**Kick-off: folding spraying drone, 50 litres**

Spraying contractors want a battery multirotor that treats crops and disinfects farm buildings, and that travels on a pickup. We plan 500 a year.

**Work**
- Carries 50 kg of liquid in a 50-litre tank.
- Hovers at full load for 0.12 h (7 minutes), drawing no more than 14.5 kW.
- Sprays at least 8 L/min. The pilot can change the droplet size in flight. Nothing drips or siphons once spraying stops.

**Battery**
- It takes the pack that our charging trailers already serve: 18 cells, 66.6 V, 30 Ah, 300 A continuous, 600 A for 10 s, 13.5 kg.
- The case is 119 × 267 × 311 mm, with a guide groove 46 wide and 8 deep in each end, a thumb latch in one groove and a plug that faces down. It is changed from above, without tools.

**Size and handling**
- Folded, it stays within 1,500 × 800 × 950 mm, blades and caps included.
- With rotors turning, it fits a 3.5 m square take-off mat.
- It weighs at most 60 kg with battery and without liquid, so that two people can lift it.
- One person unfolds it by hand, with no loose parts. It must refuse to start if an arm isn't locked.

**Loads and surroundings**
- 2.5 g at full take-off mass, in gusts and on landing, without lasting damage.
- Outdoors, wet, 0 to 40 °C, in contact with pesticides and disinfectants, and hosed down daily.
- A damaged arm can be changed at the field's edge without cutting a cable or hose.

**Cost**
- Parts and assembly no more than €7,000 without the battery.

Processes and suppliers are open.

---

## What 50 kg and one battery demand

A first sum of pieces gives 51.6 kg with battery, so I size the loads for 102 kg at take-off. That is 102 × 9.81 / 4 = 250 N for each of four rotors, and 625 N at 2.5 g.

The pack holds 66.6 V × 30 Ah = 2.0 kWh. Hovering for 0.12 h at 14.5 kW takes 1.74 kWh, or 87%. There is no energy to spare, so the rotors must be large and slow.

## Choices that set the layout

| Question | Chosen | Alternative | Why it loses |
|---|---|---|---|
| Rotors | Four of 1,422 mm, 6.4 m² in all | Six in a ring; the 3.5 m square allows about 1.12 m each, 5.9 m² | No saving in power, and two more arms, motors and controllers to pay for |
| Fold | Sideways, on two levels | Upward | Over 1,400 mm high |
| | | Sideways, on one level | Pod beside tube adds 68 + 25 mm a side: about 912 mm wide |
| Arm | Carbon tube, 385 g | Aluminium tube of the same size, about 675 g | 1.2 kg more on the aircraft |
| Spray | Spinning discs | Pressure nozzles | Droplet size is tied to flow |
| Blades | Moulded nylon | Laid-up carbon | Handwork on 4,000 blades a year |
| Tank | Rotomoulded | Blow-moulded | A dearer tool for 500 tanks |

The front arms lie 70 mm above the rear ones. A pod reaches 41 mm below its tube's axis and the tube beneath has a radius of 25 mm, which leaves 4 mm. Both side rails slope 6.8° to give the two levels. One hinge base, turned over as needed, then fits all four corners.

## Rotors meant to live within 14.5 kW

A rotor sweeps 1.59 m². Its ideal power at 250 N is 250 × √(250 / (2 × 1.2 × 1.59)) = 2.0 kW. With blade losses I estimate 2.75 kW at the shaft and 1,800 rpm.

| Rotor drive | Needed | Available |
|---|---|---|
| Hover torque | 2,750 / 188.5 = 14.6 N·m | 16 N·m continuous |
| Torque at 2,500 rpm | 14.6 × (2,500 / 1,800)² = 28 N·m | 40 N·m peak |
| Pack current in hover | 14,500 / 66.6 = 218 A | 300 A |

The hover torque is an estimate with under a tenth to spare, so the motor's heat at 40 °C must be tested, or a larger one chosen. The motor drives the hub directly, with no reducer. Two 6003 bearings carry its 17 mm shaft, and a washer and an M6 screw hold it against lift.

The rotors are capped at 2,500 rpm. There a blade pulls less than 5 kN, by estimate, and I size its root for 5 kN. A bolt straight through nylon would creep loose, so each blade is moulded over an aluminium eye. The eye's net section is (27 − 12) × 12 = 180 mm², or 28 MPa. Its tang is weaker: (26.9 − 2 × 6) × 4.5 = 67 mm² beside the first keys, or 75 MPa if it takes the whole pull. Beside the outer keys it has only 36 mm², for what is left of the pull. Fatigue at both and creep of the nylon round it are still to be worked out. The eye turns on a steel bush 16 mm long, which the bolt clamps solid between hub and plate. A disc spring gives the folding friction, and no plastic lies in the clamped stack.

## An arm that folds but can't fly open

At 2.5 g the tube carries 625 N × 0.724 m = 453 N·m where it leaves the root. A 50 × 46 mm tube has a section modulus of 3,480 mm³, so it sees 130 MPa.

At the pivot the moment is 516 N·m. If the 12 mm pin alone takes it, over bushes 46 mm apart, each bush carries 11.2 kN. The pin then bends at about 600 MPa, so it is hardened steel.

Six M6 bolts on both sides of the pivot hold each hinge base. Two go into a bar that bears on the rail's top and floor, so that they don't dent its flank.

A screwed collar could lock the arm, but it can be left half tight. I use a lever whose roller draws the arm home and drops into a seat that reaches 20° past dead centre. A sprung bolt then secures the lever. An inductive sensor in the seat sees the roller, so it reports the lock and not merely the arm's position. An open lock or a broken lead blocks arming.

## A frame between arms, tank and legs

The rails are 30 × 70 × 2 mm box. The worst bending section is at the hose hole in the floor: 625 N × 0.651 m = 407 N·m on about 4,700 mm³, or 87 MPa. This leaves out the relief from weights in between, and also twist and the notch at the hole's edge, which I have yet to calculate.

The tank sits on two saddles over four load cells. Its rear lugs are screwed fast; in the front ones it can slide 2.5 mm as the plastic swells. The screws go into closed welded bosses, so the liquid meets no insert and no screw is a seal.

The skids are symmetrical, so one bent piece serves both sides. The leg sockets make up the frame's slope. Cross tubes stop the legs from spreading. The middle of a foot stands 79 mm along and 114 mm across from its leg's socket. At 2.5 g this bends the leg with 625 N × 0.139 m = 87 N·m on 614 mm³, or 141 MPa, against about 240 MPa at yield. This leaves out the relief from the cross tubes. If only two feet take the landing, it doubles to 282 MPa, over the yield; either that relief is shown to be enough, or the skid needs a thicker wall.

## Liquid meant not to drip

Two pumps face each other on a filter tee near the tank's low point. Each is held to 5 L/min, which makes 10 L/min in all. The atomizers hang under the rear rotors on stalks that swing level for transport. A check valve at each head opens at 0.2 bar; the full tank's head over the disc is only about 0.05 bar.

## What the main pieces are made of

| Pieces | Material | Process and what it asks |
|---|---|---|
| Rails | 6061-T6 | Sawn box, jig-drilled; sleeves stop the bolts crushing it |
| Cross members, motor mounts | 6061-T6 | Own extrusions; constant section |
| Hinge bases, arm roots, levers, leg sockets, hubs, blade eyes | 6061-T6 | Milled; inside corners suit the cutter |
| Hinge and lever pins, rollers | Stainless 420 | Turned and hardened; pins ground |
| Blades, arm clips, tees | PA6-GF30 | Moulded; draft and no undercuts |
| Pod shells, covers | ASA | Moulded. Thermoforming has cheaper tools but can't form the rear cover's hanging fence |
| Tank | HDPE | Rotomoulded in one piece; ports cut afterwards |
| Tank caps | PP | Moulded; thread cut |
| Decks, saddles, sensor bracket | 5052-H32 | Laser-cut and bent |
| Skids | 6061-T6 | Bent as T4, aged to T6, drilled |

Motors, controllers, pumps, atomizers, arm tubes, sensors, the battery and its socket are bought.

## Leads and hose through a moving joint

Everything crosses the hinge through a 35 mm way with a rounded nylon liner. In the tube the leads lie in a loose helix that takes up the 63 mm pushed in as the arm spreads. A rubber plug grips hose and lead near the rear tube's end, so that slack can bow up in the pod as the atomizer swings. A front arm's leads end in plugs; a rear arm's end in lugs, a signal plug and a plug on the fuse board.

A foam gasket seals the power bay, and the battery socket stands in a well that drains.

## Build and field repair

1. Lay leads in the rails, then bolt rails, cross members and hinge bases together.
2. Add legs, load cells, saddles, decks and electronics.
3. Weld the tank's fittings on, leak-test it, lower it in, and fit the pumps with their short hoses.
4. Build complete arms on the bench, pass their lead ends through the hinges, and pin them.
5. Close the covers, check motor directions on a bench supply, then fit the blades, tank caps and battery.

An arm comes off the same way.

## Check against the brief

| Target | Verdict |
|---|---|
| 50 kg, 50 L | Tank about 53 L by estimate; to be tested |
| 0.12 h hover within 14.5 kW | Not shown: 4 × 2.75 = 11.0 kW at the shafts leaves 3.5 kW for drive losses, pumps and atomizers, which are to be summed and measured. 14.5 kW would use 87% of the pack |
| 8 L/min | 10 L/min planned; to be tested |
| Droplet size in flight | Disc speed is set by pulse, without feedback; to be tested |
| No drip | Valve margin 0.15 bar, but the passages from the valve's seat to the disc hold about 3.4 mL that can still drip; the valve must move nearer the disc. To be tested |
| Battery fit, change without tools | No tools needed. The guides have 0.5 mm a side in the grooves but only 0.2 mm in depth at each end, and that across both rails; tolerances to be added up and the guides thinned to suit, then fit to be tested |
| Folded 1,500 × 800 × 950 mm | Met: 1,362 × about 726 × 824 mm |
| 3.5 m mat | Met: 2.96 × 3.13 m |
| 60 kg | Budget 48.5 kg; a first sum of pieces gives 51.6 kg. To be weighed |
| Unfolding by one person | No loose parts; hand forces to be tested |
| Refuses to start unlocked | Sensor on each lock; to be tested |
| 2.5 g | To be tested. The worst hinge bolt is estimated at 8.9 kN of its 12.1 kN proof load; its preload and fatigue need a calculation first, as does a landing on two feet |
| Wet, chemicals, 0 to 40 °C | To be tested. If chlorine pits the 420 pins, they need a more resistant hardened steel |
| Arm change without cutting | Leads unplug or unscrew, and the hose pulls out of its push-in fitting; drawing their ends through the filled hinge is to be tested |
| €7,000 | Not costed; quotes and assembly hours are to be gathered before release. Moulded blades, the rotomoulded tank, one hinge base and one skid serve it |

Still open:
- Four rotors can't make up for one that stops, and the aircraft falls. The flight controller then cuts the other three, and always keeps the aircraft inside a set boundary, a fall's length away from people; that length is to be worked out from top speed and height, and may leave a strip unsprayed. The buyer has yet to say whether that will do; if not, the aircraft needs more rotors, as a parachute opens too late at spraying height.
- Blade flutter is estimated from 3,000 rpm when the nylon is warm and damp; rotors at 2,600 rpm would leave only 1.15. The motor controllers cap them at 2,500 rpm, which leaves 3,000 / 2,500 = 1.2 and still gives 1.9 times the hover thrust; a test on warm, damp blades must prove that flutter starts no lower than 3,000 rpm.
- One side is unfolded at a time, but someone may get the order wrong. With both arms of one end out, the other two folded and the pack out, the centre of mass lies about 0.32 m from the middle, by the sum of pieces. Feet that end at 0.33 m would leave some 10 mm, and the least slope or push would tip the aircraft. They end at 0.40 m at both ends, which leaves about 80 mm, or a slope of about 9°; to be tested with weighed parts.
- The front cross tube lies across the terrain radar's view, 0.19 m below it. The radar must be set to ignore that echo; if a test shows that the tube masks the ground, the radar must move.

The boundary's distance from people isn't set yet, in the model that follows or anywhere else. I won't release the aircraft until it is, and until the blades have passed their flutter test.

design.py (build123d, millimetres) builds the pieces and their assembly, and ends with product, the parts list, where each made piece names the folder of its shop programs. Its other words: bodies: what moves as one, the first standing still; joins: how the copies of a body hold; joints: a tree, each at 0 in the pose drawn; stops: copies that meet at the end of a range; springs: their two ends; cables: drawn only; order: each copy with the way it comes from, and how far; show: about six seconds of the product at work; limbs: a latch, tab or flap that bends as part of its piece; yearly: how many are made in a year; spec: the ratings, loads, sizes and flows of such a product; drives: what moves each axis; tools: tool points with their payload; balances: it walks, flies, swims or balances. Part 1 of 6:

FILE: design.py
"""Folding 50-litre spraying quadcopter, drawn folded for transport. Nose to +x, left side to +y."""
import math
from collections import namedtuple
from functools import cache
from math import atan, atan2, cos, degrees, hypot, pi, radians, sin, sqrt, tan

from build123d import *


BASE = (Align.CENTER, Align.CENTER, Align.MIN)
HANG = (Align.CENTER, Align.CENTER, Align.MAX)
SIDES = (1, -1)
PITCH = {3: 0.5, 4: 0.7, 5: 0.8, 6: 1}
CLEAR = {3: 3.4, 4: 4.5, 5: 5.5, 6: 6.6}
RIVET_NUTS = {4: (6, 8.5, 5), 6: (9, 11, 7), 8: (11, 13, 8)}  # with a small countersunk head: hole, length as set, length of thread
CLINCH_NUTS = {3: (4.2, 6.3, 1.5), 4: (5.4, 7.9, 2)}  # hole, body, height
BOND = 0.05  # play of a pin that is bonded in
LEAD_IN, MILLED_R, SAW_D = 0.4, 6.5, 63  # chamfer of a fit, inside corner of a milled wall, cutter of a slit


def polar(radius, angle):
    return Vector(radius * cos(radians(angle)), radius * sin(radians(angle)))


# ---- Layout
CORNERS = {"front left": (1, 1), "front right": (1, -1), "rear left": (-1, 1), "rear right": (-1, -1)}
FRAME_Z, LEVEL_STEP = 535, 35  # the front arms lie this much above the frame's middle, the rear arms below
PIVOT_X, PIVOT_Y = 237, 222  # arm pivot
ARM_LENGTH, ARM_OFFSET = 826, 28  # from the pivot to the rotor, along the tube and aside
OPEN = 52  # of a spread arm, from the aircraft's length
FOLD = 180 - OPEN
TUBE_D, TUBE_BORE, TUBE_START, TUBE_PAST = 50, 46, 22, 25

# ---- Frame
RAIL_W, RAIL_H, RAIL_WALL, RAIL_HALF, RAIL_Y = 30, 70, 2, 330, 168
RAIL_OUT, RAIL_IN = RAIL_Y + RAIL_W / 2, RAIL_Y - RAIL_W / 2
CROSS_X, CROSS_W, CROSS_H, CROSS_WALL, CROSS_CORNER = 295, 38, 56, 2.5, 11
SLOPE = degrees(atan(LEVEL_STEP / CROSS_X))
FRAME_BOLTS = [(i * 12, k * 20) for i in SIDES for k in SIDES]
INNER_BOLT_X, INNER_BOLTS_Z, BACKING = -14, (18, -18), (18, 14, 70)  # a second pair beyond the pivot, into a bar across the rail's inner flank: width, thickness, height
SLEEVE_D, SHEAR_PIN, SHEAR_PINS = 12, (8, 16), [(INNER_BOLT_X, 0), (76, 0)]  # crush sleeves round the bolts, and spring pins that take the arm's pitching moment
WAY_X, WAY_D, LINER_WALL = 254, 35, 1.5  # cable way through rail and hinge, with a nylon liner
HOSE_WAY_X, HOSE_WAY_D, CELL_WAYS, CELL_WAY_D = -117, 20, (-12, 152), 12  # in the rail's floor and top
CELL_X, CELL_H, CELL_SCREWS = (-50, 190), 18, 22  # load cells, along the rail
SADDLE_W, SADDLE_T, SADDLE_LUG, SADDLE_TONGUE, TANK_FLOAT = 28, 3, 25, 12, 2.5
SOCKET_SCREWS = {1: (218, 320), -1: (-213, -320)}  # inner and outer, along the rail
WHIP_X, DECK_SCREWS_Y = 185, (-120, -90, 90, 120)
RIB_Y, RIB_SIZE, RIB_FLANGE, RIB_SCREWS = 139, (118, 52), 14, (38, (38, 106))  # gussets of the nose deck; their screws up the back and along the foot
CLIP_X, CLIP_W, CLIP_WALL, CLIP_SCREWS = 157, 25, 4.5, (-60, -44)
CLIP_CATCH = 7
CLIP_WEB = 2.5  # between the strut's two bars
ARM_PLUG, ARM_PLUG_STEP, HOLDER_T, HOLDER_SCREWS = (11, 48), 13, 1.5, 32  # the front arms' supply parts behind the front cross member
SIGNAL_PLUG, SIGNAL_PLUG_AT = (10, 40), (84, -21)  # the rear arms' signal leads part on the rear one: across, and up from its middle

# ---- Arm hinge, about its pivot
FORK_H, FORK_GAP, FORK_WALL, FORK_EAR, FORK_FROM = 70, 58.1, 12, 16, -24
FORK_BACK = RAIL_OUT - PIVOT_Y
FORK_FACE = FORK_BACK + FORK_WALL
HINGE_BOLTS = [(CROSS_X - PIVOT_X + x, z) for x, z in FRAME_BOLTS] + [(INNER_BOLT_X, z) for z in INNER_BOLTS_Z]
PIN_D, BUSH_D, BUSH_FLANGE, BUSH_L = 12, 14, 20, 12  # flanged composite bush 12 x 14 x 12
LEVER_AT, LEVER_PIN_D, POST_D = Vector(103, 14), 8, 8
PLUG_AT, PLUG_D = (56, 13), 12  # a plugged hole in each plate of the fork
BUFFER_X, BUFFER_D, BUFFER_SEAT, BUFFER_ROOM = 43, 12, 6.3, (15, 4)  # it bulges into the counterbore
ROOT_H, KNUCKLE_R, BLOCK_END, OCTAGON_END, ROOT_END, ROOT_WAY = 56, 14, 32, 57, 102, 34
LUG_H, EAR_H, EAR_FROM, EAR_OUT, SLIT, PINCH_X, PINCH_Y, ROOT_BOLT_X = 14, 18, 65, -14, 2, (74, 93), -7.5, 42
OVERTRAVEL = 0.6  # the arm can give this much against its buffer, and gives 0.4 while the roller passes the hook's crown
FLUTES_X, FLUTE_R, FLUTE_DEPTH = (36, 42, 48, 54), 3, 0.5  # ribbing across the top and bottom of the root's octagon
ROLLER_AT, ROLLER_D, ROLLER_PIN_D = Vector(16, -10), 8, 4  # in the lever
SEAT_R, SEAT_WRAP, CROWN_R, RAMP, HOOK_TOP, HOOK_BACK = 4.2, 128, 3, 24, 76, 80  # the seat reaches 20 degrees past dead centre
KEEPER_TOP, KEEPER_LEAN, LOCK_SENSOR = 67.5, 40, (4, 6)  # the roller passes between keeper and crown with 0.24 to spare
LEVER_L, LEVER_HUB, LEVER_H, LEVER_TIP, LEVER_BOSS, LEVER_SLOT = 130, 10, 38, 15, 57, 18
LEVER_TAPER, LEVER_WEB, RELEASE = (30, 85), 6, 34
LOBE_Y, LOBE_H, LOBE_FROM, LOBE_TO = -16, 14, 29, 70  # under the handle; it holds the safety bolt
SAFETY_D, SAFETY_Y, SAFETY_TIP, SAFETY_L, SAFETY_STROKE = 6, -11, 23, 28, 5.5
THUMB_X, THUMB_PIN = 47, (3, 32)
SAFETY_SPRING = (0.6, 5.5, 8, 20, 15)  # wire, outside, active coils, free and fitted length
HEEL_SIDE = ARM_OFFSET + ROOT_H / 2
HEEL_ANGLE = OPEN - OVERTRAVEL


def heel(aside):
    """The point of the root's heel that meets the fork's wall, so far aside of the pivot."""
    return ((FORK_FACE + aside * cos(radians(HEEL_ANGLE))) / sin(radians(HEEL_ANGLE)), aside)


LEVER_REST = degrees(atan2(HEEL_SIDE - LEVER_AT.Y, -heel(HEEL_SIDE)[0] - LEVER_AT.X))  # it lies on the folded arm's heel
POST_AT = LEVER_AT + polar(6, OPEN - RELEASE) + polar(LEVER_HUB + POST_D / 2, OPEN - RELEASE - 90)
LATCH_AT = Vector(LEVER_AT.dot(polar(1, OPEN)), LEVER_AT.dot(polar(1, OPEN - 90)))  # the lever's pin, seen from the spread arm
SEAT_AT = LATCH_AT + ROLLER_AT + ROLLER_AT.normalized() * (SEAT_R - ROLLER_D / 2)

# ---- Motor pod, about the rotor's axis and the tube's; +x points away from the hinge
MOUNT_FROM, MOUNT_TO, MOUNT_WALL, MOUNT_FLAT = -110, 40, 2.5, 28
DECK_Z, DECK_HALF, DECK_T, BEAD = 31, 38, 4, 10
JAW_OUT, JAW_T, JAW_END, JAW_BOLTS, JAW_BOLT_Z = 16, 5, -41, (17, -37, -90), -35
JAW_SPACER = 20.5  # the jaws grip the tube within 1 of closing, and meet the spacers only after 1.5
MOTOR_SCREWS = [(i * 22, j * 33) for i in SIDES for j in SIDES]
ESC_X, ESC_SIZE = -99, (52, 82, 37)
ESC_SCREWS, ESC_FOOT, ESC_WELL = [(ESC_X + 9, 33), (ESC_X - 5, -33)], 8, (20, 22, 8)  # its screws go in from above
PHASES, PHASE_Z = (-8, 0, 8), 36
MOUNT_BOLT_X, LEAD_WAY_X, LEAD_WAY_D = -55, -94, 24
BOLT_SLEEVE, LOOM_PLUG_L = (5.3, 9, 45), 10  # nylon sleeves keep the leads off the cross bolts, and a plug in each rear tube holds hose and lead
LOOM_PLUG_X = MOUNT_BOLT_X + (BOLT_SLEEVE[1] + LOOM_PLUG_L) / 2  # it seats on the sleeve, so that the hose can bow up in tube and pod as the atomizer swings down
# Lanes of the leads in an arm's tube, outboard and up from its axis
LANES = {"plus": (7.5, 8), "minus": (0.5, 10), "atomizer": (-5.5, 8.5), "bus": (-10.5, 7), "hose": (2, -10), "atomizer's end": (-9, -9)}
SHELL_SCREW, SHELL_WALL = (-36, 26), 2.5
POD_BELLY = JAW_END  # it passes 4 over the spread rear tube
POD_SIDE = [(-71, 47), (70, 47), (92, 24), (92, 0), (75, POD_BELLY), (-71, POD_BELLY), (-71, 47)]
POD_PLAN = [(92, 22), (70, 52), (28, 68), (-28, 68), (-71, 46)]
NECK_SIDE = [(-45, 36), (-129, 36), (-129, 3), (-116, POD_BELLY), (-45, POD_BELLY), (-45, 36)]
NECK_FRONT = [(45, 36), (45, -12), (34, POD_BELLY)]
POD_COLLAR = (58, -133)  # round the tube: diameter and end
CAN_D, CAN_FROM, CAN_TO, BELL_TOP = 137, 50, 97, 99
STATOR_D, STATOR_FROM, STATOR_TO, TEETH, MAGNETS = 120, 55, 87, 36, 42
SHAFT_D, BEARING_D, BEARING_W, BEARING_Z = 17, 35, 10, (41, 77)  # 6003

# ---- Rotor
BLADE_PIVOT, BLADE_BOLT_D, HUB_W, HUB_RISER, HUB_PLATE, HUB_BORE = 51, 8, 38, 10, 5, 24
BLADE_ROOT_R, BLADE_ROOT_T, BLADE_NECK = 18, 12, 24
EYE_D, TANG, TANG_STEPS = 27, [(0, 12.5), (18, 12.5), (34, 15), (48, 17.5)], [(31, 4.5), (48, 2.5)]  # the metal eye that is moulded into each root: its tang's half plan, and reach and thickness of its steps
TANG_KEYS, TANG_KEY_D = [(24, 6), (24, -6), (41, 10), (41, 0), (41, -10)], 6
BLADE_BUSH_D, SHOULDER_L, THRUST_WASHER = 12, 25, (12.2, 24, 1.5)  # the nut clamps hub and plate on the bush, before the bolt's shoulder comes through
DISC_SPRING = (12.2, 25, 0.7, 1.6, 1)  # DIN 2093 C: bore, outside, thickness, free and fitted height; 450 to 630 N over the stack's tolerance of 0.25 each way
HUB_GAP = BLADE_ROOT_T + 2 * THRUST_WASHER[2] + DISC_SPRING[4]
HUB_H = HUB_RISER + HUB_PLATE + HUB_GAP
HUB_SCREWS = [(i * 12, j * 24) for i in SIDES for j in SIDES]
TOE, HUB_SKEW = 2.9, 2.6  # folded blades close on each other, and the hub is turned to clear the tank
HUB_STOP = BLADE_PIVOT - HUB_W / 2 * tan(radians(TOE)) - BLADE_ROOT_R / cos(radians(TOE))
# radius from the bolt, chord, thickness, pitch angle, leading edge ahead of the bolt, height of the leading edge, share of the root's full section
BLADE = [(14, 33, 11.2, 0, 16.5, 0, 1), (24, 34, 10.4, 0, 17, 0, 1), (46, 45, 6.3, 1, 21, 0.3, 0.95), (66, 66, 6.3, 9, 24, 5, 0.5),  # the neck is no thicker than a mould feeds
         (115, 92, 6.3, 21, 29, 19, 0.2), (200, 86, 6.2, 18, 28, 18, 0.1), (330, 71, 6.1, 15, 24, 14, 0), (490, 54, 5.6, 13, 18, 6, 0), (600, 41, 4, 11, 12, 1, 0), (660, 26, 2.5, 10, 3, -3, 0)]

# ---- Atomizer, about its pivot
STOW_Z, STALK_D, STALK_L, STALK_BORE = -76, 31, 122, 22.5
HEAD_SPIGOT, HEAD_SCREWS_Z = (24, 26), (STALK_L - 8, STALK_L - 19)  # two screws on the side away from the hose hold the head, one way round only
CHEEK_T, STOP_PIN_D, STALK_WASHER = 3, 6, 4
CHEEK = [(-45, 47), (-45, 34), (-31, 31), (-21, -17), (26, -17), (30, 8), (48, 10), (56, 30), (56, 36), (26, 47)]
STOP_PINS = [(-18, (STALK_D + STOP_PIN_D) / 2), ((STALK_D + STOP_PIN_D) / 2, -10)]
STALK_FLATS = 2 * (JAW_OUT - STALK_WASHER)
GUIDE_D, GUIDE_WALL, GUIDE_FROM, GUIDE_TO, HOSE_D = 14, 1.5, 28, 106, 10
GUIDE_OFF = (STALK_D + GUIDE_D) / 2
HEAD_D, HEAD_END, DISC_D, DISC_END = 56, 209, 96, 229

# ---- Tank
TANK_WALL, TANK_HALF, TANK_WAIST, TAPER_FROM, TANK_TAPER = 3, 205, 148, 505, 3
SHOULDER_Z = FRAME_Z + (RAIL_H / 2 + CELL_H) / cos(radians(SLOPE))
TANK_TOP = [(-104, 560), (-104, 710), (-38, 768), (158, 768), (206, 746), (254, 690), (254, 560)]
TANK_BELLY = [(-100, 670), (-100, 400), (-74, 312), (54, 188), (172, 212), (204, 232), (221, 268), (252, 440), (252, 670), (-100, 670)]
TANK_PANELS = [(409, [(33, 407), (90, 338), (157, 338)]), (490, [(20, 444), (154, 444)])]  # top edge, and the lower edge, where each runs out without a step
TANK_BAND, BAND_W, BAND_STEP = [(-30, 392), (125, 246)], 32, 12  # a slanting step in each flank
BROW_HALF, BROW_DEPTH = 75, 8  # a hollow in the steep face above the nose
BOSS_FLANGE, BOSS_D, BOSS_DEPTH, INSERT_HEAD = 24, 17, 14, 1.5  # closed bosses, spin-welded into the wall: flange, body, depth, and the flange's thickness
INSERT_D, INSERT_FLATS, INSERT_FOOT = 8, 12, (5, 11)  # the blind insert in each, and where its hexagon foot lies
HOSE_Z, HOSE_CLIPS_Y = 445, (60, 106)  # clips on the back wall keep hoses and leads off the pack
CAP_AT, CAP_TILT, CAP_D, CAP_H, CAP_TOP = (78, 145, 812), 10, 118, 32, 3
NECK_THREAD, NECK_PITCH, NECK_BORE, NECK_SEAT, NECK_HOLE, NECK_FLANGE = 112, 4, 90, 39, 100, 114
O_RING = (95, 3)
STRAINER_D, STRAINER_H = 94, 70
OUTLET_UP, OUTLET_FLANGE, OUTLET_HOLE, OUTLET_BORE = 45, 52, 42, 33
TEE_O_RING, TEE_GROOVE = (28, 3), (28.2, 4.2, -1)  # the groove's floor, width and middle
PUMP_OFF, PUMP_FROM, PUMP_TO, PUMP_D, PUMP_THREAD, PUMP_LUG = 38, 42, 153, 44, 36, (-38, 66)
GASKET_T, GASKET_GAP = 2.5, 2
METER_UP, METER_SCREWS, METER_PORTS = 44, 42, 9
FOOT_TOP = INSERT_HEAD + 3  # of the meter's and the pumps' lugs

# ---- Landing gear
SKID_D, SKID_WALL, SKID_BEND, SKID_Y, SKID_TOP = 25, 1.5, 50, 282, 461
FOOT_X, FOOT_D, FOOT_L = 365, 46, 82  # far enough out that the empty aircraft stands with both arms of one end spread
SKID_Z = FOOT_D / 2
SKID_HALF = [(286, 400), (431, 152), (480, SKID_Z), (215, SKID_Z), (138, 120)]
LEG_X, LEG_Z = SKID_HALF[0]
LEG_SOCKET_Z, LEG_BOLTS = 427, (441, 453)
BRACE_D, BRACE_WALL, BRACE_Z, TEE_WALL, TEE_L, TEE_BRANCH, TEE_GAP = 20, 1.5, 203, 3, 66, 46, 0.4
TEE_PEG, TEE_PEG_D = 33, 5  # a peg in each half stands in the cross tube, so far from the leg

# ---- Covers and decks
COVER_WALL, COVER_HALF, COVER_R, DRAFT, SHEET = 2.5, 182.5, 6, 2.5, 2
NOSE_SEAM = FRAME_Z + LEVEL_STEP - CROSS_H / 2 - SHEET / 2
REAR_SEAM = FRAME_Z - LEVEL_STEP + CROSS_H / 2 + SHEET / 2
NOSE_PLAN = [(257, 0), (257, COVER_HALF), (418, COVER_HALF), (488, 120), (518, 46), (518, 0)]
NOSE_RIDGE, NOSE_BAND, NOSE_STEP = [(257, 694), (357, 661), (449, 612), (518, 551)], 50, 7  # a raised band runs down the middle
NOSE_NOTCH = [(108, 530), (177, 530), (176, 652), (161, 652), (159, 594), (112, 594)]  # for the leads and the saddle's lug, under the tank's shoulder
BELLY_FROM, CHIN_Z, KEEL_Z, KEEL_TO = 336, 470, 434, 468
REAR_PLAN = [(-184, 0), (-184, COVER_HALF), (-366, COVER_HALF), (-385, 150), (-385, 0)]
REAR_RIDGE = [(-187, 589), (-214, 635), (-290, 635), (-385, 560)]
FIELD_HALF, FIELD_RISE = 80, 3  # a raised field in the middle of the back
WELL_X, WELL_HALF, WELL_Z = -276, 47, 571  # the pack's plug comes down in a closed well, which drains to the front
WELL_SCREWS = [(-257, s * 39) for s in SIDES]  # they hold the cover's front down, on bosses of the socket
BAY_FRONT, FENCE_AT, FENCE_T, BAY_GASKET, BAY_GAP = -238, (-375, 146), 1.5, 4, 2.7  # a fence in the cover presses a foam gasket on the deck by a third, all round the power bay
TRAY_FROM, TRAY_Z, RADAR_NOOK = -336, 443, (-358, 33, 481)
TRAY_SLOPE = [(-385, 460), (-368, TRAY_Z)]
RTK_AT = (-264, 140)

# ---- Battery and electrics
PACK_X, PACK_SIZE, PACK_Z, PACK_GROOVE = -177, (119, 267, 311), 327, (46, 8)
PACK_TONGUE, PACK_HOOK, HANDLE_HALF = (18, 8, 430), 3, 107  # the pack's latch: width, thickness and root
GUIDE_TOP, GUIDE_END, GUIDE_SCREWS, GUIDE_NOTCH, GUIDE_TAPER = 556, 470, (522, 540), (533, 546), 10  # battery guides
PLUG_X, PLUG_Z, BUS_X, BUS_Z, BUS_SIZE = -257, 574, (-CROSS_X, -319), (15, 30), (14, 196, 5)
RECEPTACLE, RECEPTACLE_RIM, RECEPTACLE_FLOAT = (20, 72, 40), 3, 1  # the pack's contacts hang in its head by a rim, and float, so that they bear nothing
CONTACT, CONTACT_AT, CONTACT_Z = (2, 20, 32), (3, 17), PLUG_Z + 20  # the socket's blades, two to each pole
DATA_PIN, DATA_AT, SPIGOT, SHOULDER, SOCKET_FOAM = (1.5, 20), (3, 2.5), (12, 64), (26, 88), 3
BUS_POST, BUS_LUGS = DECK_SCREWS_Y[2], (-70, -55, 55, 70)
INSULATOR_THREADS = {15: 8, 20: 12, 30: 12}  # the insert's depth, by the insulator's height; the body below it anchors the stud and insulates it
POWER_D, PHASE_D, BRANCH_D, SIGNAL_D, THIN_D, SENSOR_D = 6, 5, 3.5, 4, 3, 2  # leads
# Where the leads pass the bay's floor: from the bus bars, from the boards, and into the tray
POWER_DROPS, LEAD_DROP_X, LEAD_DROPS = (-257, -247), -247, {"meter": 90, "pump": 100, "trunk": 112, "atomizer": 121}
TRAY_DROPS = {"radar": (-367, -5), "converter": (-358, -5), "supply": (-349, -5), "receiver": (-367, 5), "right antenna": (-358, 5), "left antenna": (-349, 5)}
FUSE_POST, FUSE_SIZE = DECK_SCREWS_Y[0], (12, 41, 0.8)  # the branch fuse lies between the plus bar's end and this post
BOARD_SIZE, BOARD_CORNER, BOARD_HOLES, BOARD_AT, BOARD_Z = (44, 120, 1.6), 3, (17, 55), (-351, 74), 8
# sockets on the two boards, from a board's middle
SPRAY_PORTS = {"supply": (-15, -40), "receiver": (-15, -22), "radar": (-15, -4), "link": (15, -38), "pack": (15, -14), "meter": (15, 12), "trunk": (15, 38)}
FUSE_PORTS = {"plus": (-5, -46), "minus": (6, -54), "link": (-14, 40), "converter": (-14, 20), "flight": (-14, -2),
              "left pump": (15, 38), "left atomizer": (15, 16), "right pump": (15, -6), "right atomizer": (15, -28)}
# cased units: middle on the deck, heading, size, on top (1) or under, sockets in the back and the front
Unit = namedtuple("Unit", "middle heading size up sockets")
NOSE_UNITS = {"Flight controller": Unit((394, 0), 0, (72, 48, 22), 1, (4, 3)), "CAN hub": Unit((378, 100), 0, (50, 60, 18), 1, (1, 4)),
              "Radio": Unit((378, -100), 0, (60, 50, 24), 1, (2, 2)), "Weighing box": Unit((452, 0), 0, (52, 90, 22), -1, (5, 0)),
              "Flight converter": Unit((400, -46), 0, (50, 30, 16), 1, (1, 1))}
REAR_UNITS = {"Converter": Unit((-358, -82), -90, (84, 32, 24), -1, (2, 0)), "RTK receiver": Unit((-358, 76), 90, (70, 34, 16), -1, (3, 0))}
SOCKET_SIZE, SOCKET_STEP = (4, 6, 5), 9
TERRAIN_X, TERRAIN_RADAR, BRACKET_X, BRACKET_SCREWS = 383, (76, 70, 30), 468, [(448, -16), (448, 16)]
FRONT_RADAR, CAMERA, REAR_RADAR = (58, 56, 26), (30, 96, 32), (24, 58, 58)

# ---- Nylon P-clips
HOSE_CLIP_D = 10  # diameter of the cable or bundle that it holds
HOSE_CLIP_W = 10  # width of the band
HOSE_CLIP_T = 1.2  # thickness of the band
HOSE_CLIP_BEND = 1  # inner radius of the upper leg's bend
HOSE_CLIP_HOLE = 4.4  # screw hole
HOSE_CLIP_HX = 13.0  # from the cable's axis to the screw
HOSE_CLIP_END = 18.0  # from the cable's axis to the legs' end
LEAD_CLIP_D = 8  # diameter of the cable or bundle that it holds
LEAD_CLIP_W = 10  # width of the band
LEAD_CLIP_T = 1.2  # thickness of the band
LEAD_CLIP_BEND = 1  # inner radius of the upper leg's bend
LEAD_CLIP_HOLE = 4.4  # screw hole
LEAD_CLIP_HX = 12.0  # from the cable's axis to the screw
LEAD_CLIP_END = 17.0  # from the cable's axis to the legs' end
CLIP_LEGS = 2 * HOSE_CLIP_T + 0.2


# ================================================================ Ways of building
Drilling = namedtuple("Drilling", "at along d depth thread pitch ream sink", defaults=(0, 0, False, 0))
Flange = namedtuple("Flange", "x y heading width angle length holes")
Sheet = namedtuple("Sheet", "base thickness flanges holes")


def drill(holes):
    """Cuts the holes from the part being built; a thread stands at its major diameter for its length, and a reamed hole has a lead-in."""
    cutters = []
    for hole in holes:
        mouth, blind = Plane(hole.at, z_dir=hole.along), 0 < hole.thread < hole.depth
        cutters.append(Solid.make_cylinder(hole.d / 2, hole.thread if blind else hole.depth, mouth))
        if blind:
            cutters.append(Solid.make_cylinder((hole.d - (hole.pitch or PITCH[hole.d])) / 2, hole.depth, mouth))
        if hole.ream or hole.sink:
            rim = hole.sink / 2 or hole.d / 2 + LEAD_IN
            cutters.append(Solid.make_cone(rim, hole.d / 2 - LEAD_IN, rim - hole.d / 2 + LEAD_IN, mouth))
    if cutters:
        add(cutters, mode=Mode.SUBTRACT)


def tapped(at, along, d, depth, pitch=0):
    return Drilling(at, along, d, depth, depth, pitch)


def for_rivet_nut(at, along, d, wall):
    hole = RIVET_NUTS[d][0]
    return Drilling(at, along, hole, wall, sink=hole + 1)


def threads(holes):
    return [{"male": False, "d": h.d, "pitch": h.pitch or PITCH[h.d], "from": tuple(Vector(h.at)), "to": tuple(Vector(h.at) + Vector(h.along) * h.thread)} for h in holes if h.thread]


def outline(points, radii=0):
    """A closed polygon; radii: one for all corners, or one for each."""
    radii = radii if isinstance(radii, (list, tuple)) else [radii] * len(points)
    with BuildSketch() as sketch:
        with BuildLine():
            Polyline(*points, close=True)
        make_face()
        for point, radius in zip(points, radii):
            if radius:
                fillet(sketch.vertices().sort_by_distance(Vector(point))[0], radius)
    face = sketch.face()
    return face if face.normal_at().Z > 0 else -face


def turned(points, radii=0):
    """The solid of a profile of (radius, z) about z."""
    with BuildPart() as body:
        revolve(Plane.XZ * outline(points, radii), Axis.Z)
    return body.part


def ring(bore, outside, height, start=0):
    return turned([(bore / 2, start), (outside / 2, start), (outside / 2, start + height), (bore / 2, start + height)])


def facet(a, b, c, inside):
    """The plane through three points, facing away from inside."""
    normal = (Vector(b) - Vector(a)).cross(Vector(c) - Vector(a)).normalized()
    return Plane(a, z_dir=normal if normal.dot(Vector(a) - Vector(inside)) > 0 else -normal)


def strip(points, way, inside, lean):
    flats = [facet(a, b, Vector(a) + Vector(way), inside) for a, b in zip(points, points[1:])]
    return [Plane(f.origin, z_dir=f.z_dir + Vector(way) * tan(radians(lean))) for f in flats]


def side_facets(points, inside, lean=0, y=0):
    return strip([(x, y, z) for x, z in points], (0, 1, 0), inside, lean)


def plan_facets(points, inside, lean=0, z=0):
    return strip([(x, y, z) for x, y in points], (0, 0, 1), inside, lean)


def front_facets(points, inside):
    return strip([(0, y, z) for y, z in points], (1, 0, 0), inside, 0)


def level(z, way):
    return Plane((0, 0, z), z_dir=(0, 0, way))


def both_sides(facets):
    return facets + [Plane((f.origin.X, -f.origin.Y, f.origin.Z), z_dir=(f.z_dir.X, -f.z_dir.Y, f.z_dir.Z)) for f in facets if abs(f.z_dir.Y) > 1e-6]


def blended(shapes, radius, wall=0):
    """One body of several, each inside its own facets, with every outer edge rounded; with wall, the room within it."""
    with BuildPart() as body:
        for facets in shapes:
            core = Solid.make_box(2000, 2000, 2000, Plane((-1000, -1000, -1000)))
            for face in facets:
                core = core.split(face.offset(-radius), Keep.BOTTOM)
            add(core)
        offset(amount=radius - wall, kind=Kind.ARC)
    return body.part


def faceted(facets, radius, wall=0):
    return blended([facets], radius, wall)


def flange_face(flange, thickness):
    """A flange's outer face, from the end of its bend: x across it, y along it. The inside radius is one thickness."""
    out, up, angle = polar(1, flange.heading), Vector(0, 0, 1 if flange.angle > 0 else -1), radians(abs(flange.angle))
    centre = Vector(flange.x, flange.y, thickness / 2) + up * 1.5 * thickness
    normal, along = out * sin(angle) - up * cos(angle), out * cos(angle) + up * sin(angle)
    return Plane(centre + normal * 2 * thickness, x_dir=along.cross(normal), z_dir=normal)


def flange_holes(sheet):
    faces = [(flange_face(f, sheet.thickness), f) for f in sheet.flanges]
    return [Drilling(tuple(face.from_local_coords((x, y, 0))), tuple(-face.z_dir), d, sheet.thickness) for face, f in faces for x, y, d in f.holes]


def folded(sheet):
    """A sheet on z = 0 with its flanges bent up or down."""
    t = sheet.thickness
    with BuildPart() as part:
        extrude(sheet.base, t, dir=(0, 0, 1))
        for flange in sheet.flanges:
            out, way = polar(1, flange.heading), 1 if flange.angle > 0 else -1
            across = out.cross(Vector(0, 0, 1))
            edge = Plane((flange.x, flange.y, t / 2), x_dir=across, z_dir=out) * Face.make_rect(flange.width, t)
            revolve(edge, Axis((flange.x, flange.y, t / 2 + way * 1.5 * t), across * way), abs(flange.angle))
            half = flange.width / 2
            extrude(flange_face(flange, t) * outline([(-half, 0), (half, 0), (half, flange.length), (-half, flange.length)], [0, 0, 3, 3]), -t)
        drill(sheet.holes + flange_holes(sheet))
    return part.part


def seat(at, normal):
    """The place of a screw, nut or pin whose z points along normal."""
    return Plane(at, z_dir=normal).location


# ================================================================ Frames of reference
def hinge_frame(end, side):
    """At the arm's pivot: x away from the aircraft's middle, y outboard."""
    return Plane((end * PIVOT_X, side * PIVOT_Y, FRAME_Z + end * LEVEL_STEP), x_dir=(end, 0, 0), z_dir=(0, 0, end * side)).location


HINGES = [hinge_frame(*c) for c in CORNERS.values()]
ROOTS = [at * Rot(0, 180, 0) for at in HINGES]
LEVERS = [at * Pos(LEVER_AT) * Rot(0, 0, LEVER_REST) * Rot(180, 0, 0) for at in HINGES]
PODS = [Pos(e * (PIVOT_X - ARM_LENGTH), s * (PIVOT_Y + ARM_OFFSET), FRAME_Z + e * LEVEL_STEP) * Rot(0, 0, 90 + 90 * e) for e, s in CORNERS.values()]
HUBS = [pod * Rot(0, 0, 180 + e * s * HUB_SKEW) * Pos(0, 0, BELL_TOP) for pod, (e, s) in zip(PODS, CORNERS.values())]
STOWS = [pod * Pos(0, 0, STOW_Z) for pod in PODS[2:]]
STALKS = [at * Rot(0, -90, 0) for at in STOWS]  # z along the stalk, the hose on its -x side
RAILS = [Pos(0, s * RAIL_Y, FRAME_Z) * Rot(0, -SLOPE, 0) for s in SIDES]
CAPS = [Pos(CAP_AT[0], s * CAP_AT[1], CAP_AT[2]) * Rot(-s * CAP_TILT, 0, 0) for s in SIDES]


def on_belly(low, high, up):
    """On the tank's rear, so far up from one corner of its outline toward another: z outward, x down the wall, y to the right."""
    a, b = (Vector(x, 0, z) for x, z in (low, high))
    down = (a - b).normalized()
    return Plane(a - down * up, x_dir=down, z_dir=Vector(0, 1, 0).cross(down)).location


OUTLET = on_belly(TANK_BELLY[3], TANK_BELLY[2], OUTLET_UP)
METER = on_belly(TANK_BELLY[2], TANK_BELLY[1], METER_UP)
NOSE_DECK, REAR_DECK = Pos(0, 0, NOSE_SEAM - SHEET / 2), Pos(0, 0, REAR_SEAM - SHEET / 2)


def point(frame, x=0, y=0, z=0):
    return (frame * Pos(x, y, z)).position


def way(frame, x=0, y=0, z=0):
    return (point(frame, x, y, z) - frame.position).normalized()


# ================================================================ Frame
def rail_holes(side):
    """The holes of the left (1) or right (-1) rail, in its own coordinates."""
    def flank(x, z, face=1):
        return tuple(point(RAILS[0].inverse(), x, RAIL_Y, z) + Vector(0, face * side * RAIL_W / 2, 0)), (0, -face * side, 0)

    holes = []
    for end in SIDES:
        z = FRAME_Z + end * LEVEL_STEP
        holes += [Drilling(*flank(end * (PIVOT_X + x), z + dz, face), d, RAIL_WALL) for x, dz in HINGE_BOLTS for face, d in ((1, SLEEVE_D + 2 * BOND), (-1, CLEAR[6]))]
        holes += [Drilling(*flank(end * (PIVOT_X + x), z + dz), SHEAR_PIN[0], RAIL_WALL) for x, dz in SHEAR_PINS]
        holes += [Drilling(*flank(end * WAY_X, z), WAY_D, RAIL_W)]
        holes += [for_rivet_nut(*flank(-end * CLIP_X, z + end * dz), 4, RAIL_WALL) for dz in CLIP_SCREWS]
        holes += [for_rivet_nut((x, 0, -RAIL_H / 2), (0, 0, 1), 6, RAIL_WALL) for x in SOCKET_SCREWS[end]]
    holes += [for_rivet_nut(*flank(PACK_X, z, -1), 4, RAIL_WALL) for z in GUIDE_SCREWS]
    holes += [for_rivet_nut((x + i * CELL_SCREWS, 0, RAIL_H / 2), (0, 0, -1), 4, RAIL_WALL) for x in CELL_X for i in SIDES]
    holes += [Drilling((x, 0, RAIL_H / 2), (0, 0, -1), CELL_WAY_D, RAIL_WALL) for x in CELL_WAYS] + [Drilling((HOSE_WAY_X, 0, -RAIL_H / 2), (0, 0, 1), HOSE_WAY_D, RAIL_WALL)]
    return holes + [for_rivet_nut((WHIP_X, 0, -RAIL_H / 2), (0, 0, 1), 8, RAIL_WALL)]


def rail(side):
    with BuildPart() as part:
        with BuildSketch(Plane.YZ):
            Rectangle(RAIL_W, RAIL_H)
            Rectangle(RAIL_W - 2 * RAIL_WALL, RAIL_H - 2 * RAIL_WALL, mode=Mode.SUBTRACT)
        extrude(amount=RAIL_HALF, both=True)
        drill(rail_holes(side))
    return part.part


def make_left_rail():
    return rail(1)


def make_right_rail():
    return rail(-1)


CROSS_HOLES = [Drilling((x, s * RAIL_IN, z), (0, -s, 0), 6, 28, 23) for x, z in FRAME_BOLTS for s in SIDES]
CROSS_HOLES += [for_rivet_nut((0, y, CROSS_H / 2), (0, 0, -1), 4, CROSS_WALL) for y in DECK_SCREWS_Y]
RIB_HOLES = [for_rivet_nut((CROSS_W / 2, s * RIB_Y, CROSS_H / 2 - RIB_SCREWS[0]), (-1, 0, 0), 4, CROSS_WALL) for s in SIDES]
HOLDER_HOLES = [for_rivet_nut((-CROSS_W / 2, s * HOLDER_SCREWS, 0), (1, 0, 0), 4, CROSS_WALL) for s in SIDES]
PLUG_CLIP_HOLES = [for_rivet_nut((CROSS_W / 2, s * SIGNAL_PLUG_AT[0], SIGNAL_PLUG_AT[1] + HOSE_CLIP_HX), (-1, 0, 0), 4, CROSS_WALL) for s in SIDES]
FLANK_HOLES = RIB_HOLES + HOLDER_HOLES + PLUG_CLIP_HOLES


def cross_section():
    """A box with a screw port in each corner."""
    with BuildSketch() as section:
        RectangleRounded(CROSS_W, CROSS_H, 3)
        Rectangle(CROSS_W - 2 * CROSS_WALL, CROSS_H - 2 * CROSS_WALL, mode=Mode.SUBTRACT)
        for x, z in FRAME_BOLTS:
            with Locations((x * 1.06, z * 1.07)):
                RectangleRounded(CROSS_CORNER, CROSS_CORNER + 1, 3)
        with Locations(*FRAME_BOLTS):
            Circle((6 - PITCH[6]) / 2, mode=Mode.SUBTRACT)
    return section.sketch


def make_cross_member():
    with BuildPart() as part:
        extrude(Plane.XZ * cross_section(), RAIL_IN, both=True)
        drill(CROSS_HOLES + FLANK_HOLES)
    return part.part


SADDLE_Z = RAIL_H / 2 + CELL_H - SADDLE_T


def saddle_sheet():
    """Lies on two load cells under the tank's shoulder. The tank is screwed fast to the rear lug; in the front lug its screw can slide, as the tank swells and shrinks."""
    def foot(x):
        return (x + (SADDLE_Z + 2 * SADDLE_T) * sin(radians(SLOPE))) / cos(radians(SLOPE))

    start, end = foot(TANK_TOP[0][0] - INSERT_HEAD + SADDLE_T), foot(TANK_TOP[-1][0] + INSERT_HEAD + TANK_FLOAT - SADDLE_T)
    half = [(start, SADDLE_W / 2), (end - 18, SADDLE_W / 2), (end - 6, SADDLE_TONGUE / 2), (end, SADDLE_TONGUE / 2)]
    lugs = [Flange(start, 0, 180, SADDLE_W, 90 + SLOPE, SADDLE_LUG, [(0, SADDLE_LUG - 7, CLEAR[5])]), Flange(end, 0, 0, SADDLE_TONGUE, 90 - SLOPE, SADDLE_LUG, [(0, SADDLE_LUG - 7, CLEAR[6])])]
    holes = [Drilling((x, 0, SADDLE_T), (0, 0, -1), CLEAR[4], SADDLE_T, sink=9.2) for x in CELL_X]
    return Sheet(outline([(x, -y) for x, y in half] + half[::-1], [0, 4, 4, 0, 0, 4, 4, 0]), SADDLE_T, lugs, holes)


def make_tank_saddle():
    return folded(saddle_sheet())


CLIP_FOOT, CLIP_TOP = RAIL_OUT - PIVOT_Y - ARM_OFFSET, CLIP_SCREWS[1] + 22
CLIP_HOLES = [Drilling((0, CLIP_FOOT + CLIP_WALL, z), (0, -1, 0), CLEAR[4], CLIP_WALL) for z in CLIP_SCREWS]


CLIP_HINGE = polar((TUBE_D + CLIP_WALL) / 2, 166)  # the root of the upper jaw, where it leaves the strut


def clip_window():
    """The space between the foot, the strut's two bars and the C."""
    face = CLIP_FOOT + CLIP_WALL
    return outline([(face, CLIP_TOP - 10.5), (-20.5, -21.3), (-25.5, -15), (-28.8, -7), (-29.5, 1.1), (face, CLIP_TOP - 1)], [1, 0.6, 0, 0, 0.6, 1])


def clip_section():
    """A C on a strut from the rail, about the folded tube's axis. The tube slides in over the lower lip, and lifts the upper jaw by its catch."""
    r, wall = TUBE_D / 2, CLIP_WALL
    low, high, face = CLIP_SCREWS[0] - 8, CLIP_TOP, CLIP_FOOT + wall
    tip = Vector(sqrt(r ** 2 - (r - CLIP_CATCH) ** 2), r - CLIP_CATCH)
    with BuildSketch() as section:
        add(outline([(CLIP_FOOT, low), (face, low), (face, high - 14), (-14, -23), (-26, 8), (CLIP_FOOT, high)], [1, 2, 1, 0, 0, 2]))
        Circle(r + wall)
        add(clip_window(), mode=Mode.SUBTRACT)
        Circle(r, mode=Mode.SUBTRACT)
        add(outline([(0, 0), tuple(tip)[:2], (tip.X + 14, tip.Y + 7), (40, 29), (40, -32), (10, -32), (10, -r - 1.5), (3, -r), (0, -r)]), mode=Mode.SUBTRACT)
    return section.sketch


def make_arm_clip(holes=CLIP_HOLES):
    with BuildPart() as part:
        extrude(Plane.YZ * clip_section(), CLIP_W / 2, both=True, taper=0.6)
        with BuildSketch(Plane.YZ):
            add(clip_window())
            offset(amount=1)
        extrude(amount=CLIP_WEB / 2, both=True)
        drill(holes)
    return part.part


GUIDE_DEPTH = RAIL_IN - PACK_SIZE[1] / 2 + PACK_GROOVE[1] - 0.2
GUIDE_WIDTH = PACK_GROOVE[0] - 1
GUIDE_HOLES = [h for z in GUIDE_SCREWS for h in (Drilling((0, -GUIDE_DEPTH, z - GUIDE_TOP), (0, 1, 0), 9, GUIDE_DEPTH - 8), Drilling((0, -8, z - GUIDE_TOP), (0, 1, 0), CLEAR[4], 8))]


def guide_side(grow=0, end=GUIDE_END):
    """A guide seen from the pack, or the groove that clears it by so much; the two meet on the tapers."""
    half = [(GUIDE_WIDTH / 2 + grow, end - GUIDE_TOP), (GUIDE_WIDTH / 2 + grow, -2 * (GUIDE_TAPER + grow)), (GUIDE_WIDTH / 2 - GUIDE_TAPER - grow, 2 * grow)]
    return Plane.XZ * outline(half + [(-x, z) for x, z in half[::-1]])


def make_battery_guide():
    """The pack finds its tapered top, slides down it and seats on both tapers; the pack's hook springs into the square notch."""
    end, face, half, (low, high) = GUIDE_END - GUIDE_TOP, -GUIDE_DEPTH, GUIDE_WIDTH / 2, (z - GUIDE_TOP for z in GUIDE_NOTCH)
    profile = [(0, 0), (face + 2, 0), (face, -5), (face, high), (face + PACK_HOOK + 1, high), (face + PACK_HOOK + 1, low), (face, low), (face, end), (-8, end), (0, end + 30)]
    with BuildPart() as part:
        extrude(Plane.YZ * outline(profile), half, both=True)
        extrude(guide_side(), GUIDE_DEPTH + 1, both=True, mode=Mode.INTERSECT)
        drill(GUIDE_HOLES)
    return part.part


# ================================================================ Arm hinge
def fork_holes():
    top = FORK_H / 2
    upright = [Drilling((x, y, s * top), (0, 0, -s), d, FORK_H, ream=True) for (x, y, *_), d in (((0, 0), PIN_D), (LEVER_AT, LEVER_PIN_D), (POST_AT, POST_D + BOND), (PLUG_AT, PLUG_D)) for s in SIDES]
    level_ones = [Drilling((x, FORK_FACE, z), (0, -1, 0), d, depth) for x, z in HINGE_BOLTS for d, depth in ((CLEAR[6], FORK_WALL), (11, 6.5))]
    level_ones += [Drilling((x, FORK_FACE, z), (0, -1, 0), SHEAR_PIN[0], FORK_WALL) for x, z in SHEAR_PINS]
    return upright + level_ones + [Drilling((WAY_X - PIVOT_X, FORK_FACE, 0), (0, -1, 0), WAY_D, FORK_WALL), *(Drilling((BUFFER_X, FORK_FACE, 0), (0, -1, 0), *size) for size in ((BUFFER_D, BUFFER_SEAT), BUFFER_ROOM))]


FORK_POCKETS = [[(20, -24), (76, -24), (92, 0), (66, 0), (20, -4)]]
FORK_POCKET_DEPTH = 2


def make_hinge_base():
    """The fixed half: a fork whose wall bolts to the rail on both sides of the pivot, and stops the spread arm."""
    plan = [(FORK_FROM, FORK_BACK), (84, FORK_BACK), (126, 0), (126, 12), (110, 28), (52, 28), (1 - FORK_EAR, FORK_EAR - 1), (FORK_FROM, FORK_FACE)]
    with BuildPart() as part:
        extrude(outline(plan, [2, 6, 8, 8, 12, 40, FORK_EAR, 0]), FORK_H / 2, both=True)
        with Locations((50, FORK_FACE, 0)):
            Box(200, 80, FORK_GAP, align=(Align.CENTER, Align.MIN, Align.CENTER), mode=Mode.SUBTRACT)
        for pocket in FORK_POCKETS:
            for s in SIDES:
                extrude(Pos(0, 0, s * FORK_H / 2) * outline(pocket, 5.5), FORK_POCKET_DEPTH, dir=(0, 0, -s), mode=Mode.SUBTRACT)
        drill(fork_holes())
    return part.part


BACKING_OFF = (CROSS_X - PIVOT_X - INNER_BOLT_X) * tan(radians(SLOPE))  # the sloping rail's middle lies so far beside the bolts'
BACKING_HOLES = [tapped((0, BACKING[1] / 2, z + BACKING_OFF), (0, -1, 0), 6, BACKING[1]) for z in INNER_BOLTS_Z]


def make_backing_bar():
    """Bears on the rail's top and floor, so that the inner bolts twist the whole box and don't dent its flank"""
    with BuildPart() as part:
        Box(*BACKING)
        drill(BACKING_HOLES)
    return part.part


ROOT_BUSHES = [Drilling((0, 0, s * ROOT_H / 2), (0, 0, -s), BUSH_D, ROOT_H, ream=True) for s in SIDES]
ROOT_BORES = [Drilling((ROOT_END, ARM_OFFSET, 0), (-1, 0, 0), ROOT_WAY, ROOT_END + 18), Drilling((ROOT_END, ARM_OFFSET, 0), (-1, 0, 0), TUBE_D + 0.05, ROOT_END - TUBE_START, ream=True)]
ROOT_EYE = Drilling((ROOT_END, LATCH_AT.Y + SAFETY_Y, 0), (-1, 0, 0), SAFETY_D + 0.5, 7.5)  # in the keeper, for the safety bolt
LOCK_SENSOR_AT = Vector(SEAT_AT.X + 1, SEAT_AT.Y - SEAT_R - 0.2)  # its face, in the seat's floor
ROOT_HOLES = [h for x in PINCH_X for h in (Drilling((x, PINCH_Y, EAR_H / 2), (0, 0, -1), CLEAR[5], EAR_H / 2), tapped((x, PINCH_Y, -SLIT / 2), (0, 0, -1), 5, (EAR_H - SLIT) / 2))]
ROOT_HOLES += [Drilling((ROOT_BOLT_X, HEEL_SIDE, 0), (0, -1, 0), CLEAR[5], ROOT_H)]
ROOT_HOLES += [Drilling((LOCK_SENSOR_AT.X, LOCK_SENSOR_AT.Y + 2, 0), (0, -1, 0), LOCK_SENSOR[0] + BOND, LOCK_SENSOR[1] + 2),
               Drilling((heel(ARM_OFFSET - 6)[0], ARM_OFFSET, 0), (1, 0, 0), ROOT_WAY, 5, sink=ROOT_WAY + 7)]  # a flared mouth, where the folded arm's leads turn
ROOT_SLIT = (PINCH_X[0], 5 - SAW_D / 2)


def hook_mouth():
    """The roller comes down a ramp, which draws the arm home from 2.5 degrees short, passes a crown, and falls into a seat under it."""
    crown = SEAT_AT + polar(SEAT_R + CROWN_R, SEAT_WRAP)
    lip, ramp, keeper = SEAT_AT + polar(SEAT_R, SEAT_WRAP), crown + polar(CROWN_R, RAMP), SEAT_AT + polar(SEAT_R, -KEEPER_LEAN)
    with BuildSketch() as mouth:
        with BuildLine():
            ThreePointArc(lip, SEAT_AT + polar(SEAT_R, 225), keeper)
            Polyline(keeper, keeper + polar(25, 90 - KEEPER_LEAN), ramp + polar(15, 90 + RAMP), ramp)
            RadiusArc(ramp, lip, CROWN_R)
        make_face()
    return mouth.sketch


def root_plan():
    """Knuckle, pinch ears, keeper, hook and heel."""
    inner = [(-KNUCKLE_R, -KNUCKLE_R), (9, -KNUCKLE_R), (27, 0), (EAR_FROM, 0), (EAR_FROM, EAR_OUT), (ROOT_END, EAR_OUT)]
    rib = [(ROOT_END, KEEPER_TOP - 2), (ROOT_END - 2, KEEPER_TOP), (SEAT_AT.X, KEEPER_TOP), (SEAT_AT.X, HOOK_TOP), (HOOK_BACK, HOOK_TOP), (HOOK_BACK, HEEL_SIDE + 9), (HOOK_BACK - 9, HEEL_SIDE)]
    with BuildSketch() as plan:
        add(outline(inner + rib + [heel(HEEL_SIDE), heel(ARM_OFFSET - 6)], [KNUCKLE_R - 0.5, KNUCKLE_R, MILLED_R, MILLED_R, 2, 2, 0, 0, 0, 0, 2, MILLED_R, MILLED_R, 0, 6]))
        add(hook_mouth(), mode=Mode.SUBTRACT)
        fillet(plan.vertices().sort_by_distance((SEAT_AT.X, HOOK_TOP))[0], 2)
    return plan.face()


def collar_section():
    """Round the tube, with the hook's rib on one side and the pinch ears on the other; about the tube's axis."""
    with BuildSketch() as section:
        Circle(ROOT_H / 2)
        Rectangle(ROOT_H, LUG_H, align=(Align.MIN, Align.CENTER))
        Rectangle(ROOT_H, EAR_H, align=(Align.MAX, Align.CENTER))
        fillet(section.vertices().filter_by(lambda v: abs(v.X) < ROOT_H / 2 and 1 < abs(v.Y) < EAR_H), MILLED_R)
    return section.sketch

def slit(centre, run):
    """What the saw takes out on its way to centre, from so far along x."""
    with BuildSketch() as cut:
        with Locations((centre[0] + run / 2, centre[1])):
            SlotCenterToCenter(abs(run), SAW_D)
    return cut.sketch


def make_arm_root():
    """The moving half: x along the arm, y aside toward the latch."""
    across = Plane((0, ARM_OFFSET, 0), x_dir=(0, 1, 0), z_dir=(1, 0, 0))
    with BuildPart() as part:
        with Locations((BLOCK_END, ARM_OFFSET, 0)):
            Box(60, 100, ROOT_H, align=(Align.MAX, Align.CENTER, Align.CENTER))
        with BuildSketch(across.offset(BLOCK_END)):
            RegularPolygon(ROOT_H / 2, 8, major_radius=False, rotation=22.5)
        extrude(amount=OCTAGON_END - BLOCK_END)
        extrude(across.offset(OCTAGON_END) * collar_section(), ROOT_END - OCTAGON_END)
        extrude(root_plan(), ROOT_H, both=True, mode=Mode.INTERSECT)
        with Locations(*[Pos(x, ARM_OFFSET, s * (ROOT_H / 2 + FLUTE_R - FLUTE_DEPTH)) * Rot(90, 0, 0) for x in FLUTES_X for s in SIDES]):
            Cylinder(FLUTE_R, ROOT_H, mode=Mode.SUBTRACT)
        drill([*ROOT_BUSHES, *ROOT_BORES, ROOT_EYE, *ROOT_HOLES])
        extrude(slit(ROOT_SLIT, SAW_D), SLIT / 2, both=True, mode=Mode.SUBTRACT)
    return part.part


LEVER_HOLES = [Drilling((0, 0, LEVER_BOSS / 2), (0, 0, -1), LEVER_PIN_D + 0.05, LEVER_BOSS, ream=True), Drilling((*tuple(ROLLER_AT)[:2], LEVER_H / 2), (0, 0, -1), ROLLER_PIN_D + BOND, LEVER_H, ream=True)]
SAFETY_BORE = Drilling((LOBE_FROM, SAFETY_Y, 0), (1, 0, 0), SAFETY_D + 0.1, SAFETY_TIP + SAFETY_L + SAFETY_SPRING[4] - LOBE_FROM)


def lever_fork():
    """The slot for roller, hook and keeper, seen from the arm."""
    half = LEVER_SLOT / 2
    return outline([(-25, -half), (LOBE_FROM, -half), (LOBE_FROM, half), (-25, half)], [0, 4.2, 4.2, 0])


def thumb_slot():
    """Its ends are the safety bolt's stops."""
    with BuildSketch() as slot:
        with Locations((THUMB_X + SAFETY_STROKE / 2, SAFETY_Y)):
            SlotOverall(SAFETY_STROKE + THUMB_PIN[0], THUMB_PIN[0] + 0.2)
    return slot.sketch


def make_latch_lever():
    """x along the handle, y away from the arm."""
    hub, (start, end), cheek = LEVER_HUB, LEVER_TAPER, LOBE_FROM + 4
    plan = [(-hub, -hub), (ROLLER_AT.X - 2, LOBE_Y), (cheek, LOBE_Y), (cheek, 0), (LEVER_L, 0), (LEVER_L, LEVER_WEB), (end, LEVER_WEB), (start, hub), (-hub, hub)]
    lobe = [(LOBE_FROM, LOBE_Y), (LOBE_TO, LOBE_Y), (LOBE_TO + 13, 0), (LOBE_TO + 22, 0), (LOBE_TO + 22, 3), (LOBE_FROM, 3)]
    side = [(-20, LEVER_H / 2), (start, LEVER_H / 2), (end, LEVER_TIP / 2), (LEVER_L + 5, LEVER_TIP / 2)]
    with BuildPart() as part:
        extrude(outline(plan, [hub - 0.2, 8, 0, MILLED_R, 2, 2, 0, 0, hub - 0.2]), LEVER_H / 2, both=True)
        extrude(Plane.XZ * outline(side + [(x, -z) for x, z in side[::-1]]), 30, both=True, mode=Mode.INTERSECT)
        extrude(outline(lobe, [0, 4, 12, 0, 0, 0]), LOBE_H / 2, both=True)
        Cylinder(8, LEVER_BOSS)
        extrude(Plane.XZ.offset(-LEVER_WEB) * lever_fork(), 30, dir=(0, -1, 0), mode=Mode.SUBTRACT)
        extrude(thumb_slot(), LOBE_H, both=True, mode=Mode.SUBTRACT)
        drill([*LEVER_HOLES, SAFETY_BORE])
    return part.part


SAFETY_NOSE, SAFETY_HOLE = 1.2, Drilling((0, SAFETY_D / 2, THUMB_X - SAFETY_TIP), (0, -1, 0), THUMB_PIN[0], SAFETY_D)


def make_safety_bolt():
    """The keeper's bevel pushes it back as the lever shuts, and it springs into the eye; z = 0 at its nose."""
    r = SAFETY_D / 2
    with BuildPart() as part:
        add(turned([(0, 0), (r - SAFETY_NOSE, 0), (r, SAFETY_NOSE), (r, SAFETY_L), (0, SAFETY_L)]))
        drill([SAFETY_HOLE])
    return part.part


def make_safety_spring():
    wire, outside, _, _, fitted = SAFETY_SPRING
    return ring(outside - 2 * wire, outside, fitted)


ROLLER_L, ROLLER_BORE = LEVER_SLOT - 0.4, ROLLER_PIN_D + 0.1


def make_latch_roller():
    return ring(ROLLER_BORE, ROLLER_D, ROLLER_L, -ROLLER_L / 2)


E_CLIPS = {PIN_D: (9, 18.5, 1.1), LEVER_PIN_D: (6, 12, 0.7)}  # DIN 6799: groove, outside, thickness


def pin_profile(d):
    """A headed pin through the fork, with a groove for an E-clip; z = 0 under the head."""
    r, at, groove, width = (d - 0.03) / 2, -FORK_H - 0.1, E_CLIPS[d][0], E_CLIPS[d][2] + 0.05
    return [(0, 2.5), (d / 2 + 2.5, 2.5), (d / 2 + 3, 2), (d / 2 + 3, 0), (r, 0), (r, at + 0.4), (r - 0.4, at), (groove / 2, at), (groove / 2, at - width), (r, at - width), (r, at - width - 1.8), (r - 0.7, at - width - 2.5), (0, at - width - 2.5)]


def make_hinge_pin():
    return turned(pin_profile(PIN_D))


def make_lever_pin():
    return turned(pin_profile(LEVER_PIN_D))
